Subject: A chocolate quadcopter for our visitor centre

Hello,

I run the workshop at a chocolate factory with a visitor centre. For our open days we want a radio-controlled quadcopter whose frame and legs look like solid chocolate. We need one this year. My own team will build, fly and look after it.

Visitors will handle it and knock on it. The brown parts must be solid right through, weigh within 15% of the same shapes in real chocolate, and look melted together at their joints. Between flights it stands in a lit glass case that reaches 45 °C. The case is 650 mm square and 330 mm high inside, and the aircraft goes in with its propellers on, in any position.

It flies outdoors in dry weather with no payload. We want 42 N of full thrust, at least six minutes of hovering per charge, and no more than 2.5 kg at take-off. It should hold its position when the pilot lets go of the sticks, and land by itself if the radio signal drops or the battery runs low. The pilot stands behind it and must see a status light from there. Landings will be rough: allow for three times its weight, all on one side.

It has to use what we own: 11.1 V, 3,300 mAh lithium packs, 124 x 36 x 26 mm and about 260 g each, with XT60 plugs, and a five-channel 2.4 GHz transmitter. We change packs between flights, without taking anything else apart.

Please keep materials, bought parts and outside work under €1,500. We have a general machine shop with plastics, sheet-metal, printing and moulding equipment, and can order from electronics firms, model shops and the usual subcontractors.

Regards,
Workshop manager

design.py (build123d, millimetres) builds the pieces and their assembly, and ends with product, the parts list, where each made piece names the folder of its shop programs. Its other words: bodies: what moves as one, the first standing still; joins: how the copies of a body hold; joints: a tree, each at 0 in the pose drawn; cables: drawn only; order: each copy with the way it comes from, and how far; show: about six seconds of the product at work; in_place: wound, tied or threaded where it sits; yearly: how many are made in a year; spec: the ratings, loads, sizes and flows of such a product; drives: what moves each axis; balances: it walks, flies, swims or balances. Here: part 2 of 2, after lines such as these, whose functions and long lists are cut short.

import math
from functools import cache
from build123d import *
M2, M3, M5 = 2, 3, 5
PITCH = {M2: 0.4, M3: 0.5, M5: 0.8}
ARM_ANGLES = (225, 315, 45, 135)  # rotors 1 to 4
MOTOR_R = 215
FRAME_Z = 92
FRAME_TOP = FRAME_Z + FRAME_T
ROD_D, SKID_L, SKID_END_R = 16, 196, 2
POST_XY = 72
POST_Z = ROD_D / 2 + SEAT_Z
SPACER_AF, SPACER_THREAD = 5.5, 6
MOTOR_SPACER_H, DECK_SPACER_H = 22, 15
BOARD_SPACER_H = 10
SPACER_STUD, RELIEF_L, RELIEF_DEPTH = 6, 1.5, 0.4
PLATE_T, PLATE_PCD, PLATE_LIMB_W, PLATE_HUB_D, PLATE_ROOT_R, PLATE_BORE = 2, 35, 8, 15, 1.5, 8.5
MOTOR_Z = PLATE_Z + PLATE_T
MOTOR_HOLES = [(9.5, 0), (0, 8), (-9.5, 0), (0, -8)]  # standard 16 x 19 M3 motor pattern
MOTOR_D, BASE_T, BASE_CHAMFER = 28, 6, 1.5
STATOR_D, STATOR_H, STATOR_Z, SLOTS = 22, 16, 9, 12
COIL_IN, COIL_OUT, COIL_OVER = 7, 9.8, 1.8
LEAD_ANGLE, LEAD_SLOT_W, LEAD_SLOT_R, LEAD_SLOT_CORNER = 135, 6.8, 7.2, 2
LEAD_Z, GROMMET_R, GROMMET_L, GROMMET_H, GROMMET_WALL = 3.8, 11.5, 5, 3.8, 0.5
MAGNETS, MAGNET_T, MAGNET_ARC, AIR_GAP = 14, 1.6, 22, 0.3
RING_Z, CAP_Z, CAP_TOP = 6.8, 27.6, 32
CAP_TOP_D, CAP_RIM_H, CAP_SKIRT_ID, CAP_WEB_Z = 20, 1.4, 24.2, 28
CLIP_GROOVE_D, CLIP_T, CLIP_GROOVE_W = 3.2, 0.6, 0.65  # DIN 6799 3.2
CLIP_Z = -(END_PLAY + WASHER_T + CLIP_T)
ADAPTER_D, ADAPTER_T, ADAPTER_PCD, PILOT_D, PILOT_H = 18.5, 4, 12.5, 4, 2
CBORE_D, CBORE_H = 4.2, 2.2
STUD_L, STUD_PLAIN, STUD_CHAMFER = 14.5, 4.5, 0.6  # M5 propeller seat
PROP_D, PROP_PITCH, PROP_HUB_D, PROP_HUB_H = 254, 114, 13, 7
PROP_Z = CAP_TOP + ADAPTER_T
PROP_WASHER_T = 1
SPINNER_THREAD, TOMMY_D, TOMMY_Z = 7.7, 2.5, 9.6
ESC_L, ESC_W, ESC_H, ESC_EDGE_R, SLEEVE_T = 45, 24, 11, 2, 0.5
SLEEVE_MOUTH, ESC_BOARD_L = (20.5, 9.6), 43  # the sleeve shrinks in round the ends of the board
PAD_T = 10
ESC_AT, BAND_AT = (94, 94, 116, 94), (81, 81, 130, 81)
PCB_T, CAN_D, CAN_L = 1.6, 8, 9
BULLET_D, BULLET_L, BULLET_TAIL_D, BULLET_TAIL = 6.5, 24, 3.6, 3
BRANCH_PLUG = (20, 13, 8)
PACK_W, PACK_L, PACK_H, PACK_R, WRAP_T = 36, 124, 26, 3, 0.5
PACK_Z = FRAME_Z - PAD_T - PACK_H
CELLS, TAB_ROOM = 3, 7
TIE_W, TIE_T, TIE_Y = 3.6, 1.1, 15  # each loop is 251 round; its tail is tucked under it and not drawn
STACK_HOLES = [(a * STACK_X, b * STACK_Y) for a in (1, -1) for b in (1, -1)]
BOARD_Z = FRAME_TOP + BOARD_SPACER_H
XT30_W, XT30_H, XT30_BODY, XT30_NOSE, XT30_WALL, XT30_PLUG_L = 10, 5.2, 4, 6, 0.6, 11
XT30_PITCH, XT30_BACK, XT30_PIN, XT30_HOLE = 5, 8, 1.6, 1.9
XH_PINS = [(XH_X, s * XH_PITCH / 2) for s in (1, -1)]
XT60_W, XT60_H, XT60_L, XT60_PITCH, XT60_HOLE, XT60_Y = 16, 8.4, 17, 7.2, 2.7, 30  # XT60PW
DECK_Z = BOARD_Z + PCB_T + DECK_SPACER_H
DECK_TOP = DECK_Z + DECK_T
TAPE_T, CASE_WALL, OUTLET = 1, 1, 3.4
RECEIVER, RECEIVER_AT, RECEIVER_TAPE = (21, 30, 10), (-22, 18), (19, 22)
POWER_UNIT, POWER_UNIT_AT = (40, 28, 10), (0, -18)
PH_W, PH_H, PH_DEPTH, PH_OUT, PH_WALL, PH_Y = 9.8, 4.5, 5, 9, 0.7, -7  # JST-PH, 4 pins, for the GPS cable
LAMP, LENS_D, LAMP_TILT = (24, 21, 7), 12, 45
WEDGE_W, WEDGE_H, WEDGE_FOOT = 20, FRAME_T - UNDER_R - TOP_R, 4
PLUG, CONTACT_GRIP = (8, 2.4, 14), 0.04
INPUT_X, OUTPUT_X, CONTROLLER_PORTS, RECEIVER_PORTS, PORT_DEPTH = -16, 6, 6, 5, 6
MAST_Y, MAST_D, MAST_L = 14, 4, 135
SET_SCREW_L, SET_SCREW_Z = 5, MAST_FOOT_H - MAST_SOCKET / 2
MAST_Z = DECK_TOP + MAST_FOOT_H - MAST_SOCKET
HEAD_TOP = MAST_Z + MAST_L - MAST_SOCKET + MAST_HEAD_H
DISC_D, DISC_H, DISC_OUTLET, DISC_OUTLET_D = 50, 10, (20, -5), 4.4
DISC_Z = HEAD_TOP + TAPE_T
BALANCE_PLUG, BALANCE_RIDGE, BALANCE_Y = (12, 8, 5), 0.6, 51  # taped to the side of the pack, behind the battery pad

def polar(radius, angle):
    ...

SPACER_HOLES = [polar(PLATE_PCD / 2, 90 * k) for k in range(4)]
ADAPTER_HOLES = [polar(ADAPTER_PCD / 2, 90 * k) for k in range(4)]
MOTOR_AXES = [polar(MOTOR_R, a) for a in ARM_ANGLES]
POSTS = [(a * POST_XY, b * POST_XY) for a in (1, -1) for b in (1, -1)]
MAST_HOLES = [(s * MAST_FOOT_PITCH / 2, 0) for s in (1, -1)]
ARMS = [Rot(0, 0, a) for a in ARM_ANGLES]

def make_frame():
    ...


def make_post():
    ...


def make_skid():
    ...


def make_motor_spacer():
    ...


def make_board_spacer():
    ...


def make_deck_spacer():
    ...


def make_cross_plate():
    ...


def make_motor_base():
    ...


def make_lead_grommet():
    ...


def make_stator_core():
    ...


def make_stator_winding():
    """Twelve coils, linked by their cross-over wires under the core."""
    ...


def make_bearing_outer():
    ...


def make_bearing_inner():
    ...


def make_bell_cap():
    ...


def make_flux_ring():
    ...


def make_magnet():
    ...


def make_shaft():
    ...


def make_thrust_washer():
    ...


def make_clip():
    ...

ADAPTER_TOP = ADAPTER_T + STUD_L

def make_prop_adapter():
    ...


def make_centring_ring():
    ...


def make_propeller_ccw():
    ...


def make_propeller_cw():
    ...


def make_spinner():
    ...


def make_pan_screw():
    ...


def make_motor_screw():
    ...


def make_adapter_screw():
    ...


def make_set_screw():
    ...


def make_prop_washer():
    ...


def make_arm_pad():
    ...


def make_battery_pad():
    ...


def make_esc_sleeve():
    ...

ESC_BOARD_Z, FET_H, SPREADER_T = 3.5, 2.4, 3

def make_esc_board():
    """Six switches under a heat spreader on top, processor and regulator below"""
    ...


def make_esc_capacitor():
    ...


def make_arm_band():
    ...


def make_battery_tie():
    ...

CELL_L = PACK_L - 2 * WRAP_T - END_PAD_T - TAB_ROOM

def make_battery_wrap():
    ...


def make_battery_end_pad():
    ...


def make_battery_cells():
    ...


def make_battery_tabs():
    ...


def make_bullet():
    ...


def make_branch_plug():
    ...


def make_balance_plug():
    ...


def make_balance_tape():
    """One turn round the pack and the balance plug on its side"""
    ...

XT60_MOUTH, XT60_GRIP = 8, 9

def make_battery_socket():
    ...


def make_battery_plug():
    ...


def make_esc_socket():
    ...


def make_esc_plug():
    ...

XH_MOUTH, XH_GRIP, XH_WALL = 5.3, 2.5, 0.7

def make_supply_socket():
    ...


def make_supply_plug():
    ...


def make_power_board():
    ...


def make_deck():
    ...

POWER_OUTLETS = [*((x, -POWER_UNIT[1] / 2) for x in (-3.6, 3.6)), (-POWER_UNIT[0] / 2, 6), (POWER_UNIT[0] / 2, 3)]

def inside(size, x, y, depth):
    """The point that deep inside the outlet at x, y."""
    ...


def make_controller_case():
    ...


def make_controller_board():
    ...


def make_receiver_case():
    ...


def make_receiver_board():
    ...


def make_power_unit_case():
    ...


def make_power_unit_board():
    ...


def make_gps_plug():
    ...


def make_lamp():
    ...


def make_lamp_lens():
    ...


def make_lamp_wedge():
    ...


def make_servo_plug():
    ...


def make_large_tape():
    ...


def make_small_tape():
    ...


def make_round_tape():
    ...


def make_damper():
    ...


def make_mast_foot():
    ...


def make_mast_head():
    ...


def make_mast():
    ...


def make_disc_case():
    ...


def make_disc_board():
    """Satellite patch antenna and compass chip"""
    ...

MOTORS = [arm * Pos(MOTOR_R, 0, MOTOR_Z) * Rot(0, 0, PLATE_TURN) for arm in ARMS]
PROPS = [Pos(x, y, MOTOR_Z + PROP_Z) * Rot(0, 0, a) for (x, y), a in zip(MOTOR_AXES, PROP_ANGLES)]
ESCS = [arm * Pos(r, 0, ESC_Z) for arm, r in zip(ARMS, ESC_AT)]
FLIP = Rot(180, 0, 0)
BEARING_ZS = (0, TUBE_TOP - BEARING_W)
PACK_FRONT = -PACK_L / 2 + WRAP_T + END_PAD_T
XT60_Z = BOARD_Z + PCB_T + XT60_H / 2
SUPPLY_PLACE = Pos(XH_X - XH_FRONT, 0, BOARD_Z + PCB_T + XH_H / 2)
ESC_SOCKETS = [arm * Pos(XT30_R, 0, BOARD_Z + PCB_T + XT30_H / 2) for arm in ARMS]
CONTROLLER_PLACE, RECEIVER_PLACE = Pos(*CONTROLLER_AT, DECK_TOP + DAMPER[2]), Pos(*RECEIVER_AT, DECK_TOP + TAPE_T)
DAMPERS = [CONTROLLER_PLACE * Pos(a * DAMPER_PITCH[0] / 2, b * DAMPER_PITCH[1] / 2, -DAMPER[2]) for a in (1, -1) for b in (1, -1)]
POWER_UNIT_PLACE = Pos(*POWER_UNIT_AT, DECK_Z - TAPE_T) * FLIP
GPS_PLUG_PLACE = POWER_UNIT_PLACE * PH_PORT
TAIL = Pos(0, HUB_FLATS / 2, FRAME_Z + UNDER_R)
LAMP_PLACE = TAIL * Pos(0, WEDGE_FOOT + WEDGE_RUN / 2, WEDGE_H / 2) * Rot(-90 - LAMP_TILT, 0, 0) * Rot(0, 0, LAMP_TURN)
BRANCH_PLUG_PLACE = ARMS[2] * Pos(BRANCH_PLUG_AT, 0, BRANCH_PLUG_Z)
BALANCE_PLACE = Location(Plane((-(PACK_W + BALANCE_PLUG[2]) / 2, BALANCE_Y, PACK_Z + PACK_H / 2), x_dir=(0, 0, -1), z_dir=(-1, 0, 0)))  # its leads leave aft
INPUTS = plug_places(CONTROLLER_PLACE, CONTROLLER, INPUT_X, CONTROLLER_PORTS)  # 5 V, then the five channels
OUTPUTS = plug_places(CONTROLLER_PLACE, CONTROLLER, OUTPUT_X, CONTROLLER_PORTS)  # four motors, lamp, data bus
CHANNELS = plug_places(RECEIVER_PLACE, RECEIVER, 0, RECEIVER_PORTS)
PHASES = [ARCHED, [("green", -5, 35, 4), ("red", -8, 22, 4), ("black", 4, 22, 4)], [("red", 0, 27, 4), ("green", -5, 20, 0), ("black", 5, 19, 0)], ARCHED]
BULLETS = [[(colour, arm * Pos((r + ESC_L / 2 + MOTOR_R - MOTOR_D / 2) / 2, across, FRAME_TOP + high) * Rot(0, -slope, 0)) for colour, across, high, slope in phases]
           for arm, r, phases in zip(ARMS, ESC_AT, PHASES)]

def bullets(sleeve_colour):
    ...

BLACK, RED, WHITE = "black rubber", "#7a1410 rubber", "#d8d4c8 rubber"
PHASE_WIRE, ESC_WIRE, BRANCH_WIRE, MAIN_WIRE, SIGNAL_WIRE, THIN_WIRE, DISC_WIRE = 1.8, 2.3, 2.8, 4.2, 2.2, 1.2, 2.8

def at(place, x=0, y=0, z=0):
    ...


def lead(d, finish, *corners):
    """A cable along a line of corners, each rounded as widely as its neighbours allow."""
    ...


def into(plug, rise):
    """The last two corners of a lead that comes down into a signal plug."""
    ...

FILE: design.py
ESC_PAD_X, ESC_PAD_Z, SUPPLY_SIDE = ESC_L / 2 - 3, ESC_BOARD_Z + PCB_T, 8.5


def phase_leads(k):
    motor, esc = ARMS[k] * Pos(MOTOR_R, 0, MOTOR_Z), ESCS[k]
    for (_, bullet), side in zip(BULLETS[k], (0, -1, 1)):
        across, tip = side * (PHASE_WIRE + 0.1), BULLET_L / 2 + BULLET_TAIL
        yield lead(PHASE_WIRE, BLACK, at(motor, -COIL_IN - 1.2, across, STATOR_Z - COIL_OVER), at(motor, -10.2, across, LEAD_Z), at(motor, -19, across, LEAD_Z), at(bullet, tip + 4), at(bullet, tip))
        pad_z = ESC_PAD_Z + ESC_WIRE / 2
        yield lead(ESC_WIRE, BLACK, at(bullet, -tip), at(bullet, -tip - 4), at(esc, ESC_PAD_X + 8, side * 7, pad_z), at(esc, ESC_PAD_X, side * 7, pad_z))


def supply_leads(k):
    esc, socket, high = ESCS[k], ESC_SOCKETS[k], ESC_PAD_Z + BRANCH_WIRE / 2
    for side, colour in ((-1, RED), (1, BLACK)):
        start = [at(esc, -ESC_PAD_X, side * SUPPLY_SIDE, high), at(esc, -ESC_PAD_X - 8, side * SUPPLY_SIDE, high)]
        end = [at(socket, XT30_PLUG_L + 3, side * XT30_PITCH / 2), at(socket, XT30_PLUG_L, side * XT30_PITCH / 2)]
        if k == 2:  # this speed controller lies further out, on an extension lead
            half = BRANCH_PLUG[0] / 2
            yield lead(BRANCH_WIRE, colour, *start, at(BRANCH_PLUG_PLACE, half + 2.5, side * 5), at(BRANCH_PLUG_PLACE, half, side * 5))
            yield lead(BRANCH_WIRE, colour, at(BRANCH_PLUG_PLACE, -half, side * 4), at(BRANCH_PLUG_PLACE, -half - 3, side * 4), *end)
        else:  # an arch leaves slack to draw the plug
            yield lead(BRANCH_WIRE, colour, *start, at(socket, XT30_PLUG_L + 9.5, side * 6, 4), *end)


def signal_lead(k, *way):
    esc, low = ESCS[k], ESC_BOARD_Z - SIGNAL_WIRE / 2
    side = 1 if k % 2 == 0 else -1
    start = [at(esc, -ESC_PAD_X, side * 7, low), at(esc, -ESC_PAD_X - 12, side * 7, low - 1)]
    return lead(SIGNAL_WIRE, BLACK, *start, *way, at(OUTPUTS[k], z=PLUG[2]))


def channel_lead(k, out, high):
    source, target = CHANNELS[k], INPUTS[CONTROLLER_PORTS - 1 - k]
    return lead(SIGNAL_WIRE, BLACK, *into(source, 8)[::-1], (-out, at(source).Y - 14, high - 14), (-out, at(target).Y, high), *into(target, 10))


def outlet(k):
    return at(POWER_UNIT_PLACE, *inside(POWER_UNIT, *POWER_OUTLETS[k], CASE_WALL + 0.2), POWER_UNIT[2] / 2)


def disc_lead():
    """One loop under the disc, then two turns down the mast."""
    coil = [Vector(*polar(6.5, 200 + 90 * n), DISC_Z - 26 - 10 * n) + Vector(0, MAST_Y) for n in range(9)]
    loop = [(DISC_OUTLET[0], MAST_Y + DISC_OUTLET[1], DISC_Z + CASE_WALL), (24, MAST_Y - 5, DISC_Z - 5), (39, MAST_Y, DISC_Z - 17), (25, MAST_Y + 4, DISC_Z - 33), (6, MAST_Y + 14, DISC_Z - 12), (-9, MAST_Y + 7, DISC_Z - 12)]
    port = at(GPS_PLUG_PLACE, PH_OUT)
    return lead(DISC_WIRE, BLACK, *loop, *coil, (4, MAST_Y - 8, 163), (42, 2, 156), port + Vector(14, 0), port)


def battery_leads():
    back, mid = PACK_FRONT + CELL_L + TAB_ROOM - 1, PACK_Z + PACK_H / 2
    plug_y = XT60_Y + XT60_L + XT60_GRIP
    for side, colour in ((1, RED), (-1, BLACK)):
        x, z = side * XT60_PITCH / 2, mid + 2 - side * 2.5
        yield lead(MAIN_WIRE, colour, (10, back, z), (19, back + 13, z - 17), (40, back + 26 + 3 * side, z - 13), (24 + x, back + 30, 92), (x, plug_y + 32, XT60_Z), (x, plug_y, XT60_Z))
    for k, colour in enumerate((BLACK, BLACK, BLACK, RED)):
        step = (k - 1.5) * THIN_WIRE
        turn = 72 + 1.5 * step
        yield lead(THIN_WIRE, colour, (2 + 1.5 * step, back, mid - 5), (2 + 1.5 * step, turn, mid - 5), at(BALANCE_PLACE, 2 * step, BALANCE_Y - turn), at(BALANCE_PLACE, 2 * step, -BALANCE_PLUG[1] / 2))


def unit_leads():
    for (_, y), colour, port in zip(XH_PINS, (RED, BLACK), (outlet(0), outlet(1))):
        start = at(SUPPLY_PLACE, -XH_GRIP, y)
        out, back = start.X - 8 + y, 9.5 - y  # a loop lets the deck lift clear
        yield lead(THIN_WIRE, colour, start, (out, y, start.Z), (out, back, port.Z), (port.X, back, port.Z), port)
    port = outlet(2)
    yield lead(SIGNAL_WIRE, BLACK, port, port - Vector(12, 0), (-33, at(INPUTS[0]).Y, 186), *into(INPUTS[0], 24))
    port = outlet(3)
    yield lead(SIGNAL_WIRE, RED, port, port + Vector(10, 0), (27, at(OUTPUTS[5]).Y, 171), *into(OUTPUTS[5], 9))
    for core, colour in zip((-1, 0, 1), (BLACK, RED, WHITE)):
        across = 1.6 * core
        start = [at(LAMP_PLACE, 7 + across, -LAMP[1] / 2 - out, LAMP[2] / 2) for out in (0, 8)]
        way = [Vector(15, 60, 130), Vector(14, 30, 160), Vector(12, 2, 182), *into(OUTPUTS[4], 15)]
        yield lead(THIN_WIRE, colour, *start, *(p + Vector(across, 0) for p in way))
    port = at(RECEIVER_PLACE, 0, RECEIVER[1] / 2 - CASE_WALL, RECEIVER[2] / 2)
    yield lead(THIN_WIRE, BLACK, port, port + Vector(0, 10), port + Vector(8, 28, 4))  # aerial


def cables():
    return [
        *(c for k in range(4) for c in (*phase_leads(k), *supply_leads(k))),
        signal_lead(0, (-29, -39, 124), (-27, -27, 146), (-26, -24, 198), (-3, -22, 199), at(OUTPUTS[0], z=PLUG[2] + 8)),
        signal_lead(1, (29, -39, 124), (28, -26, 146), (24, -20, 174), at(OUTPUTS[1], z=PLUG[2] + 12)),
        signal_lead(2, at(ARMS[2], 74, 12, 118), (30, 47, 120), (39, 30, 150), (24, -10, 178), at(OUTPUTS[2], z=PLUG[2] + 15)),
        signal_lead(3, (-26, 45, 118), (-26, 42, 160), (-24, 4, 183), at(OUTPUTS[3], z=PLUG[2] + 17)),
        *(channel_lead(k, out, high) for k, (out, high) in enumerate([(38, 177), (41, 179), (44, 175), (47, 171), (49, 170)])),
        disc_lead(), *battery_leads(), *unit_leads(),
    ]


if __name__ == "__main__":
    assembly = Compound(children=[
        Pos(0, 0, FRAME_Z) * make_frame(),  # Frame-1
        *[Pos(x, y, POST_Z) * make_post() for x, y in POSTS],  # Post
        *[Pos(s * POST_XY, 0, ROD_D / 2) * Rot(0, 0, 90) * make_skid() for s in (1, -1)],  # Skid
        *[m * Pos(x, y, FRAME_TOP - MOTOR_Z) * make_motor_spacer() for m in MOTORS for x, y in SPACER_HOLES],  # Motor spacer
        *[m * Pos(0, 0, -PLATE_T) * make_cross_plate() for m in MOTORS],  # Cross plate
        *[m * Pos(x, y) * make_pan_screw() for m in MOTORS for x, y in SPACER_HOLES],  # Plate screw
        *[m * Pos(x, y, -PLATE_T) * FLIP * make_motor_screw() for m in MOTORS for x, y in MOTOR_HOLES],  # Motor screw
        *[m * make_motor_base() for m in MOTORS],  # Motor base
        *[m * Rot(0, 0, LEAD_ANGLE) * Pos(GROMMET_R, 0, LEAD_Z) * make_lead_grommet() for m in MOTORS],  # Lead grommet
        *[m * Pos(0, 0, STATOR_Z) * make_stator_core() for m in MOTORS],  # Stator core
        *[m * Pos(0, 0, STATOR_Z) * make_stator_winding() for m in MOTORS],  # Stator winding
        *[m * Pos(0, 0, z) * make_bearing_outer() for m in MOTORS for z in BEARING_ZS],  # Bearing outer ring
        *[m * Pos(0, 0, z) * make_bearing_inner() for m in MOTORS for z in BEARING_ZS],  # Bearing inner ring
        *[m * make_shaft() for m in MOTORS],  # Shaft
        *[m * Pos(0, 0, CLIP_Z + CLIP_T) * make_thrust_washer() for m in MOTORS],  # Thrust washer
        *[m * Pos(0, 0, CLIP_Z) * make_clip() for m in MOTORS],  # Shaft clip
        *[m * make_bell_cap() for m in MOTORS],  # Bell cap
        *[m * Pos(0, 0, RING_Z) * make_flux_ring() for m in MOTORS],  # Flux ring
        *[m * Rot(0, 0, k * 360 / MAGNETS) * Pos(0, 0, STATOR_Z) * make_magnet() for m in MOTORS for k in range(MAGNETS)],  # Rotor magnet
        *[m * Pos(0, 0, CAP_TOP) * make_prop_adapter() for m in MOTORS[0::2]],  # Propeller adapter CCW
        *[m * Pos(0, 0, CAP_TOP) * make_prop_adapter() for m in MOTORS[1::2]],  # Propeller adapter CW
        *[m * Pos(x, y, PROP_Z - CBORE_H) * make_adapter_screw() for m in MOTORS for x, y in ADAPTER_HOLES],  # Adapter screw
        *[p * make_centring_ring() for p in PROPS],  # Centring ring
        *[p * make_propeller_ccw() for p in PROPS[0::2]],  # Propeller CCW
        *[p * make_propeller_cw() for p in PROPS[1::2]],  # Propeller CW
        *[p * Pos(0, 0, PROP_HUB_H) * make_prop_washer() for p in PROPS],  # Propeller washer
        *[p * Pos(0, 0, PROP_HUB_H + PROP_WASHER_T) * make_spinner() for p in PROPS[0::2]],  # Spinner CCW
        *[p * Pos(0, 0, PROP_HUB_H + PROP_WASHER_T) * make_spinner() for p in PROPS[1::2]],  # Spinner CW
        *[e * Pos(0, 0, -PAD_T) * make_arm_pad() for e in ESCS],  # Arm pad
        *[e * make_esc_sleeve() for e in ESCS],  # ESC sleeve
        *[e * make_esc_board() for e in ESCS],  # ESC board
        *[e * Pos(-ESC_BOARD_L / 2, 0, ESC_H / 2) * Rot(0, -90, 0) * make_esc_capacitor() for e in ESCS],  # ESC capacitor
        *[arm * Pos(r, 0, FRAME_Z) * make_arm_band() for arm, r in zip(ARMS, BAND_AT)],  # Arm band
        *[b * make_bullet() for b in bullets("green")],  # Green phase plug
        *[b * make_bullet() for b in bullets("black")],  # Black phase plug
        *[b * make_bullet() for b in bullets("red")],  # Red phase plug
        BRANCH_PLUG_PLACE * make_branch_plug(),  # Branch plug-1
        Pos(0, 0, FRAME_Z - PAD_T) * make_battery_pad(),  # Battery pad-1
        Pos(0, 0, PACK_Z) * make_battery_wrap(),  # Battery wrap-1
        Pos(0, PACK_FRONT, PACK_Z + PACK_H / 2) * Rot(90, 0, 0) * make_battery_end_pad(),  # Battery end pad-1
        Pos(0, PACK_FRONT + CELL_L / 2, PACK_Z + WRAP_T) * make_battery_cells(),  # Battery cells-1
        Pos(0, PACK_FRONT + CELL_L, PACK_Z + PACK_H / 2) * make_battery_tabs(),  # Battery terminal block-1
        *[Pos(0, s * TIE_Y, FRAME_Z) * make_battery_tie() for s in (1, -1)],  # Battery tie
        BALANCE_PLACE * make_balance_plug(),  # Balance plug-1
        Pos(0, BALANCE_Y, PACK_Z) * make_balance_tape(),  # Balance tape-1
        *[Pos(x, y, FRAME_TOP) * make_board_spacer() for x, y in STACK_HOLES],  # Board spacer
        Pos(0, 0, BOARD_Z) * make_power_board(),  # Power board-1
        Pos(0, XT60_Y, XT60_Z) * make_battery_socket(),  # Battery socket-1
        Pos(0, XT60_Y + XT60_L, XT60_Z) * make_battery_plug(),  # Battery plug-1
        *[s * make_esc_socket() for s in ESC_SOCKETS],  # ESC socket
        *[s * make_esc_plug() for s in ESC_SOCKETS],  # ESC plug
        SUPPLY_PLACE * make_supply_socket(),  # Supply socket-1
        SUPPLY_PLACE * make_supply_plug(),  # Supply plug-1
        *[Pos(x, y, BOARD_Z + PCB_T) * make_deck_spacer() for x, y in STACK_HOLES],  # Deck spacer
        Pos(0, 0, DECK_Z) * make_deck(),  # Deck-1
        *[Pos(x, y, DECK_TOP) * make_pan_screw() for x, y in STACK_HOLES],  # Deck screw
        *[p * make_damper() for p in DAMPERS],  # Damping pad
        Pos(*POWER_UNIT_AT, DECK_Z - TAPE_T) * make_large_tape(),  # Large tape pad-1
        Pos(*RECEIVER_AT, DECK_TOP) * make_small_tape(),  # Small tape pad-1
        CONTROLLER_PLACE * make_controller_case(),  # Flight controller case-1
        CONTROLLER_PLACE * make_controller_board(),  # Flight controller board-1
        RECEIVER_PLACE * make_receiver_case(),  # Receiver case-1
        RECEIVER_PLACE * make_receiver_board(),  # Receiver board-1
        POWER_UNIT_PLACE * make_power_unit_case(),  # Power unit case-1
        POWER_UNIT_PLACE * make_power_unit_board(),  # Power unit board-1
        GPS_PLUG_PLACE * make_gps_plug(),  # GPS plug-1
        TAIL * Location(Plane.YZ.offset(-WEDGE_W / 2)) * make_lamp_wedge(),  # Lamp wedge-1
        LAMP_PLACE * make_lamp(),  # Status lamp-1
        LAMP_PLACE * Pos(0, 0, LAMP[2]) * make_lamp_lens(),  # Lamp lens-1
        *[p * make_servo_plug() for p in INPUTS + OUTPUTS + CHANNELS],  # Signal plug
        Pos(0, MAST_Y, DECK_TOP) * make_mast_foot(),  # Mast foot-1
        *[Pos(x, y + MAST_Y, DECK_Z) * FLIP * make_pan_screw() for x, y in MAST_HOLES],  # Mast screw
        Pos(0, MAST_Y, MAST_Z) * make_mast(),  # Mast-1
        Pos(MAST_D / 2 + SET_SCREW_L, MAST_Y, DECK_TOP + SET_SCREW_Z) * Rot(0, 90, 0) * make_set_screw(),  # Mast set screw-1
        Pos(0, MAST_Y, HEAD_TOP) * FLIP * make_mast_head(),  # Mast head-1
        Pos(0, MAST_Y, HEAD_TOP) * make_round_tape(),  # Round tape pad-1
        Pos(0, MAST_Y, DISC_Z) * make_disc_case(),  # GPS case-1
        Pos(0, MAST_Y, DISC_Z + CASE_WALL) * make_disc_board(),  # GPS board-1
    ])


def copies(name, count, group=0):
    """The names of count copies of a piece; of that group, if each rotor has count of them."""
    return [f"{name}-{group * count + n + 1}" for n in range(count)]


def handed(name, k):
    """The copy of a piece that comes in two hands, for rotor k."""
    return f"{name} {'CW' if k % 2 else 'CCW'}-{k // 2 + 1}"


def motor_rotor(k):
    return [*(f"{name}-{k + 1}" for name in ("Bell cap", "Flux ring", "Shaft", "Thrust washer", "Shaft clip")), *copies("Bearing inner ring", 2, k), *copies("Rotor magnet", MAGNETS, k)]


def motor_stator(k):
    return [*(f"{name}-{k + 1}" for name in ("Motor base", "Stator core", "Stator winding", "Lead grommet")), *copies("Bearing outer ring", 2, k)]


def rotor_body(k):
    return [*motor_rotor(k), *copies("Adapter screw", 4, k), f"Centring ring-{k + 1}", f"Propeller washer-{k + 1}",
            *(handed(name, k) for name in ("Propeller adapter", "Propeller", "Spinner"))]


def arm_joins(k):
    n = k + 1
    return [
        [f"Post-{n}", "Frame-1", "glue"], [f"Post-{n}", f"Skid-{k // 2 + 1}", "glue"],
        *([spacer, "Frame-1", "glue"] for spacer in (*copies("Motor spacer", 4, k), f"Board spacer-{n}")),
        [f"Centring ring-{n}", handed("Propeller", k), "press"],
        [f"Arm pad-{n}", "Frame-1", "glue"], [f"ESC sleeve-{n}", f"Arm pad-{n}", "glue"], [f"ESC capacitor-{n}", f"ESC board-{n}", "solder"],
        [f"Arm band-{n}", "Frame-1", "glue"], [f"Arm band-{n}", f"ESC sleeve-{n}", "glue"],
        [f"ESC socket-{n}", "Power board-1", "solder"],
    ]


ABOVE, BELOW = [0, 0, 1], [0, 0, -1]


def put(names, way=ABOVE, travel=30):
    return {"put": [names] if isinstance(names, str) else names, "from": way, "travel": travel}


def motor_steps(k):
    n = k + 1
    motor = [{"put": motor_stator(k) + motor_rotor(k)}, put(f"Cross plate-{n}", BELOW, 10), put(copies("Motor screw", 4, k), BELOW, 15)]
    return [{"group": f"motor {n}", "steps": motor}, put(f"@motor {n}"), put(copies("Plate screw", 4, k), ABOVE, 40)]


def esc_steps(k):
    n = k + 1
    outward = [*(round(v, 4) for v in polar(1, ARM_ANGLES[k])), 0]
    return [put(f"ESC plug-{n}", outward, 10), put([f"ESC {part}-{n}" for part in ("sleeve", "board", "capacitor")])]


def propeller_steps(k):
    n = k + 1
    propeller = {"group": f"propeller {n}", "steps": [{"put": [handed("Propeller", k)]}, put(f"Centring ring-{n}", BELOW, 10)]}
    return [put(handed("Propeller adapter", k)), put(copies("Adapter screw", 4, k)), propeller, put(f"@propeller {n}"), put(f"Propeller washer-{n}"), put(handed("Spinner", k))]


def bought(name, finish, material, grams, **more):
    return {"bought": name, "finish": finish, "material": material, "grams": grams, **more}


def made(folder, material, finish, **more):
    return {"folder": folder, "material": material, "finish": finish, **more}


def thread(male, d, z0, z1, x=0, y=0, **more):
    return {"male": male, "d": d, "pitch": PITCH[d], "from": [x, y, z0], "to": [x, y, z1], **more}


def spacer_piece(folder, height, *studs):
    return made(folder, "stainless steel 303", "stainless steel", threads=[thread(False, M3, height, height - SPACER_THREAD), *studs])


def adapter_piece(hand):
    return bought(f"bolt-on propeller adapter for 28 mm outrunners, M5 {hand}-hand stud", "aluminium", ALUMINIUM, 3.2,
                  threads=[thread(True, M5, ADAPTER_T + STUD_PLAIN, ADAPTER_TOP, left=hand == "left")])


def spinner_piece(hand, finish):
    return bought(f"spinner nut M5 {hand}-hand", finish, ALUMINIUM, 1.5, threads=[thread(False, M5, 0, SPINNER_THREAD, left=hand == "left")])


CHOCOLATE, ANODISED, CREAM, BOARD_GREEN = "#4a2c16 plastic", "#1b1b1d anodised", "#ddd6bc plastic", "#1d5a30 plastic"
ALUMINIUM = "aluminium 6061-T6"
MOTOR = "brushless outrunner motor 2216, 1000 rpm/V, 11.1 V 20 A, complete and balanced"
ESC = "brushless speed controller 25 A, 2 to 4 cells, with low-voltage cut-off, overheat protection and 5 V 2 A regulator"
PACK = "lithium polymer battery 3S 11.1 V 3300 mAh 30C with balance lead"
FLIGHT_CONTROLLER = "flight controller 5 V 1 W with gyroscopes, accelerometers and barometer"
RADIO = "radio receiver 2.4 GHz 5 V 0.2 W, five channels"
REGULATOR = "power unit 7.4 to 26 V in, 5 V 3 A out, with voltage sensing for low-battery protection"
GPS = "GPS and compass module 5 V 0.4 W"
STATUS_LAMP = "status lamp module 5 V 0.5 W with set-up port"
RATED_NM, PEAK_NM, TOP_RPM = 0.14, 0.18, 9000
ROTORS = [f"rotor {k + 1}" for k in range(4)]
CASED = [("Flight controller", copies("Damping pad", 4), ABOVE), ("Power unit", ["Large tape pad-1"], BELOW), ("Receiver", ["Small tape pad-1"], ABOVE)]
PLUG_BOARDS = ["Flight controller board-1"] * 2 * CONTROLLER_PORTS + ["Receiver board-1"] * RECEIVER_PORTS


def spin(turns):
    return {name: 360 * turns * (-1) ** k for k, name in enumerate(ROTORS)}


product = {
    "name": "Chocolate-frame quadcopter",
    "yearly": 1,
    "pieces": {
        "Frame": made("frame", "PVC", CHOCOLATE),
        "Post": made("post", "PVC", CHOCOLATE),
        "Skid": made("skid", "PVC", CHOCOLATE),
        "Motor spacer": spacer_piece("motor_spacer", MOTOR_SPACER_H),
        "Board spacer": spacer_piece("board_spacer", BOARD_SPACER_H),
        "Deck spacer": spacer_piece("deck_spacer", DECK_SPACER_H, thread(True, M3, -RELIEF_L, -SPACER_STUD)),
        "Cross plate": made("cross_plate", ALUMINIUM, ANODISED),
        "Arm pad": made("arm_pad", "foam", "#e6e0cc plastic"),
        "Battery pad": made("battery_pad", "foam", "#22242a plastic"),
        "Lamp wedge": made("lamp_wedge", "foam", "#22242a plastic"),
        "Power board": made("power_board", "FR4", "black plastic"),
        "Deck": made("deck", "phenolic laminate", "#d6d4c4 plastic"),
        "Mast foot": made("mast_foot", ALUMINIUM, "aluminium"),
        "Mast head": made("mast_head", ALUMINIUM, "aluminium"),
        # Each motor is one bought unit of 77 g, and is fitted whole: its fixed half, then its moving half
        "Motor base": bought(MOTOR, ANODISED, ALUMINIUM, 9, threads=[thread(False, M3, 0, BASE_T, x, y) for x, y in MOTOR_HOLES]),
        "Stator core": bought(MOTOR, "#59605a paint", "electrical steel M270-35A", 19),
        "Stator winding": bought(MOTOR, "copper", "copper", 11),
        "Lead grommet": bought(MOTOR, BLACK, "silicone", 0.1),
        "Bearing outer ring": bought(MOTOR, "steel", "bearing steel 100Cr6", 0.7),
        "Bearing inner ring": bought(MOTOR, "steel", "bearing steel 100Cr6", 0.3),
        "Bell cap": bought(MOTOR, ANODISED, ALUMINIUM, 5, threads=[thread(False, M2, CAP_TOP, CAP_WEB_Z, x, y) for x, y in ADAPTER_HOLES]),
        "Flux ring": bought(MOTOR, "#242426 paint", "mild steel S235", 15),
        "Rotor magnet": bought(MOTOR, "nickel", "neodymium", 0.9),
        "Shaft": bought(MOTOR, "stainless steel", "stainless steel 420", 3.5),
        "Thrust washer": bought(MOTOR, "brass", "brass C360", 0.05),
        "Shaft clip": bought(MOTOR, "blackened steel", "spring steel", 0.1),
        "Propeller adapter CCW": adapter_piece("right"),
        "Propeller adapter CW": adapter_piece("left"),
        "Spinner CCW": spinner_piece("right", ANODISED),
        "Spinner CW": spinner_piece("left", "aluminium"),
        "Centring ring": bought("propeller centring ring 8 x 5, sold with the propeller", "black plastic", "PA6", 0.1),
        "Plate screw": {"bought": "ISO7045 M3x6"},
        "Deck screw": {"bought": "ISO7045 M3x6"},
        "Mast screw": {"bought": "ISO7045 M3x6"},
        "Mast set screw": {"bought": "ISO4026 M3x5"},
        "Motor screw": {"bought": "ISO7380 M3x8"},
        "Adapter screw": {"bought": "ISO4762 M2x5"},
        "Propeller washer": {"bought": "ISO7089 M5"},
        "Propeller CCW": bought("propeller 10 x 4.5, anticlockwise", "#46d40a plastic", "PA6-GF30", 10),
        "Propeller CW": bought("propeller 10 x 4.5, clockwise", "#46d40a plastic", "PA6-GF30", 10),
        "ESC sleeve": bought(ESC, CREAM, "PVC", 2),
        "ESC board": bought(ESC, BOARD_GREEN, "FR4", 16),
        "ESC capacitor": bought(ESC, "#20241e plastic", "aluminium", 2),
        "Arm band": bought("masking tape 15 mm", "#e4dfc6 plastic", "card", 0.4, flexible=True),
        "Green phase plug": bought("pair of 3.5 mm bullet connectors, 40 A, green sleeve", "#2c4a12 plastic", "brass", 2),
        "Black phase plug": bought("pair of 3.5 mm bullet connectors, 40 A, black sleeve", "black plastic", "brass", 2),
        "Red phase plug": bought("pair of 3.5 mm bullet connectors, 40 A, red sleeve", "#6e2a12 plastic", "brass", 2),
        "ESC socket": bought("XT30PW-F board connector, 15 A, 30 A peak", "black plastic", "PA6", 1.2),
        "ESC plug": bought("XT30U-M connector, 15 A, 30 A peak", "black plastic", "PA6", 1),
        "Branch plug": bought("pair of polarised T connectors, 50 A", "#8e2410 plastic", "PA6", 4),
        "Battery wrap": bought(PACK, "#1f2f74 plastic", "PVC", 10),
        "Battery end pad": bought(PACK, "#e6e6dc plastic", "foam", 0.1),
        "Battery cells": bought(PACK, "aluminium", "lithium polymer", 235),
        "Battery terminal block": bought(PACK, "#1f2f74 plastic", "FR4", 12),
        "Battery tie": bought("releasable cable tie 3.6 x 370", "black plastic", "PA6", 1.6, flexible=True),
        "Balance plug": bought("JST-XH plug, 4 pins", CREAM, "PA6", 0.5),
        "Balance tape": bought("masking tape 15 mm", "#e4dfc6 plastic", "card", 0.4, flexible=True),
        "Battery socket": bought("XT60PW-M board connector, 60 A, 100 A peak", "#d9b112 plastic", "PA6", 4),
        "Battery plug": bought("XT60 female connector, 60 A, 100 A peak", "#d9b112 plastic", "PA6", 4),
        "Supply socket": bought("JST S2B-XH-A board connector, 2 pins, 3 A", CREAM, "PA6", 0.4),
        "Supply plug": bought("JST-XH plug, 2 pins, 3 A", CREAM, "PA6", 0.2),
        "Large tape pad": bought("double-sided foam pad 38 x 26 x 1", "#55565a plastic", "foam", 0.3),
        "Small tape pad": bought("double-sided foam pad 22 x 19 x 1", "#55565a plastic", "foam", 0.1),
        "Round tape pad": bought("double-sided foam pad, round, 32 x 1", "#55565a plastic", "foam", 0.2),
        "Damping pad": bought("self-adhesive soft damping foam 10 x 10 x 5, 0.6 N/mm", "#2a2a2c plastic", "foam", 0.1),
        "Flight controller case": bought(FLIGHT_CONTROLLER, "#5c1c18 plastic", "ABS", 6),
        "Flight controller board": bought(FLIGHT_CONTROLLER, BOARD_GREEN, "FR4", 20),
        "Receiver case": bought(RADIO, "black plastic", "ABS", 2),
        "Receiver board": bought(RADIO, BOARD_GREEN, "FR4", 4),
        "Power unit case": bought(REGULATOR, "black plastic", "ABS", 4),
        "Power unit board": bought(REGULATOR, BOARD_GREEN, "FR4", 20),
        "Status lamp": bought(STATUS_LAMP, "#38383c plastic", "PC", 11.5),
        "Lamp lens": bought(STATUS_LAMP, "clear", "PC", 0.5),
        "GPS plug": bought("JST-PH plug, 4 pins, with boot", "black plastic", "PA6", 0.5),
        "Signal plug": bought("servo plug, 3 pins at 2.54", "black plastic", "PA6", 0.4),
        "Mast": bought("carbon fibre rod 4 x 135", "#2c2c2c plastic", "carbon fibre", 2.7),
        "GPS case": bought(GPS, "#23261c plastic", "ABS", 6),
        "GPS board": bought(GPS, BOARD_GREEN, "FR4", 20),
    },
    "bodies": {"frame": ["Frame-1"], **{name: rotor_body(k) for k, name in enumerate(ROTORS)}},
    "joins": [
        *(join for k in range(4) for join in arm_joins(k)),
        ["Battery pad-1", "Frame-1", "glue"], ["Battery terminal block-1", "Battery cells-1", "solder"],
        *(["Balance tape-1", held, "glue"] for held in ("Battery wrap-1", "Balance plug-1")),
        *([tie, held, "tie"] for tie in copies("Battery tie", 2) for held in ("Frame-1", "Battery wrap-1")),
        ["Battery socket-1", "Power board-1", "solder"], ["Supply socket-1", "Power board-1", "solder"],
        # Plugs are held by their spring contacts and pull out by hand
        ["Battery plug-1", "Battery socket-1", "press"], ["Supply plug-1", "Supply socket-1", "press"], ["GPS plug-1", "Power unit board-1", "press"],
        *([plug, socket, "press"] for plug, socket in zip(copies("ESC plug", 4), copies("ESC socket", 4))),
        *([plug, board, "press"] for plug, board in zip(copies("Signal plug", len(PLUG_BOARDS)), PLUG_BOARDS)),
        *([tape, held, "glue"] for unit, tapes, _ in CASED for tape in tapes for held in ("Deck-1", f"{unit} case-1")),
        ["Lamp wedge-1", "Frame-1", "glue"], ["Lamp wedge-1", "Status lamp-1", "glue"],
        ["Mast-1", "Mast head-1", "glue"], ["Round tape pad-1", "Mast head-1", "glue"], ["Round tape pad-1", "GPS case-1", "glue"],
    ],
    "joints": [{"name": name, "type": "hinge", "on": "frame", "moves": name, "at": [x, y, MOTOR_Z], "axis": [0, 0, 1]} for name, (x, y) in zip(ROTORS, MOTOR_AXES)],
    # 1000 rpm/V gives 9.55 mN m an ampere: 15 A rated, 19 A peak
    "drives": [{"joint": name, "by": [f"Stator core-{k + 1}", f"Rotor magnet-{k * MAGNETS + 1}"], "rated": RATED_NM, "peak": PEAK_NM, "speed": TOP_RPM * 6, "brake": False} for k, name in enumerate(ROTORS)],
    "balances": True,
    # Rails
    #   11.1 V, 26 A hovering, 76 A peak (88 A on a fresh pack): battery, 12 AWG leads, XT60 plug (pulled to isolate), 100 A fuse on the power board
    #   11.1 V, 19 A peak each: power board, XT30 sockets and plugs, 16 AWG pairs, four 25 A speed controllers
    #   11.1 V, 0.5 A: power board, 3 A fuse, XH plug, thin pair, power unit
    #   5 V, 3 A: power unit, input plug 1, flight controller, and from it receiver and lamp
    #   The pack has bare cells: the controller lands when they run low, and an outside charger balances them through the XH lead
    # Loads and sensors
    #   motors 1 to 4: each its speed controller, three phase leads with bullet plugs; position from the induced voltage, no brake
    #   speed controllers 1 to 4: output plugs 1 to 4, three-core leads, 400 Hz; their own 5 V is left unconnected
    #   lamp: output plug 5. GPS and compass: mast cable and PH plug to the power unit, whose data bus takes output plug 6
    #   receiver: five leads to input plugs 2 to 6; a stick command stops the motors, and loss of signal starts a landing
    "cables": cables(),
    "order": [
        {"put": ["Frame-1"]},
        put(copies("Post", 4), BELOW), put(copies("Skid", 2), BELOW),
        put(copies("Motor spacer", 16)), put(copies("Board spacer", 4)),
        *(step for k in range(4) for step in motor_steps(k)),
        put("Battery pad-1", BELOW, 90),
        {"group": "pack", "steps": [
            {"put": ["Battery wrap-1", "Battery end pad-1", "Battery cells-1", "Battery terminal block-1"]},
            put("Balance plug-1", [-1, 0, 0]), {"put": ["Balance tape-1"], "in_place": "wound"}]},
        put("@pack", BELOW, 90),
        {"put": copies("Battery tie", 2), "in_place": "tied"},
        put("Lamp wedge-1", [0, 1, 0]), put(["Status lamp-1", "Lamp lens-1"], [0, 1, 0]),
        # All soldering is done on the bench, away from the frame
        {"group": "power board", "steps": [{"put": ["Power board-1"]}, put("Battery socket-1"), put("Supply socket-1"), put(copies("ESC socket", 4))]},
        put("@power board"), put(copies("Deck spacer", 4)),
        put(copies("Arm pad", 4)),
        *(step for k in range(4) for step in esc_steps(k)),
        {"put": copies("Arm band", 4), "in_place": "wound"},
        {"group": "deck", "steps": [
            {"put": ["Deck-1"]}, put("Mast foot-1"), put(copies("Mast screw", 2), BELOW),
            *(step for unit, tapes, way in CASED for step in (put(tapes, way), put([f"{unit} case-1", f"{unit} board-1"], way)))]},
        put("@deck"), put(copies("Deck screw", 4)), put("Supply plug-1", [-1, 0, 0], 15),
        put(copies("Signal plug", len(PLUG_BOARDS))[0::2]), put(copies("Signal plug", len(PLUG_BOARDS))[1::2]),
        {"group": "mast", "steps": [{"put": ["Mast head-1"]}, put("Mast-1", BELOW), put("Round tape pad-1"), put(["GPS case-1", "GPS board-1"])]},
        put("@mast"), put("Mast set screw-1", [1, 0, 0]), put("GPS plug-1", [1, 0, 0], 15),
        # The phase plugs of each arm go in from the lowest up
        *(put([f"{phases[n][0].title()} phase plug-{k + 1}" for k, phases in enumerate(PHASES)]) for n in (2, 1, 0)), put("Branch plug-1"),
        *(step for k in range(4) for step in propeller_steps(k)),
        put("Battery plug-1", [0, 1, 0], 20),
    ],
    "show": [{"move": spin(1), "seconds": 1.5}, {"move": spin(4), "seconds": 2, "steady": True}, {"move": spin(10), "seconds": 2.5, "steady": True}],
    "spec": {"grams": 2050, "volts": 11.1, "watts": 840, "run_hours": 0.1,
             "loads": [{"on": handed("Propeller", k), "newtons": 10.5, "way": ABOVE, "at": [x, y, MOTOR_Z + PROP_Z]} for k, (x, y) in enumerate(MOTOR_AXES)]},
}
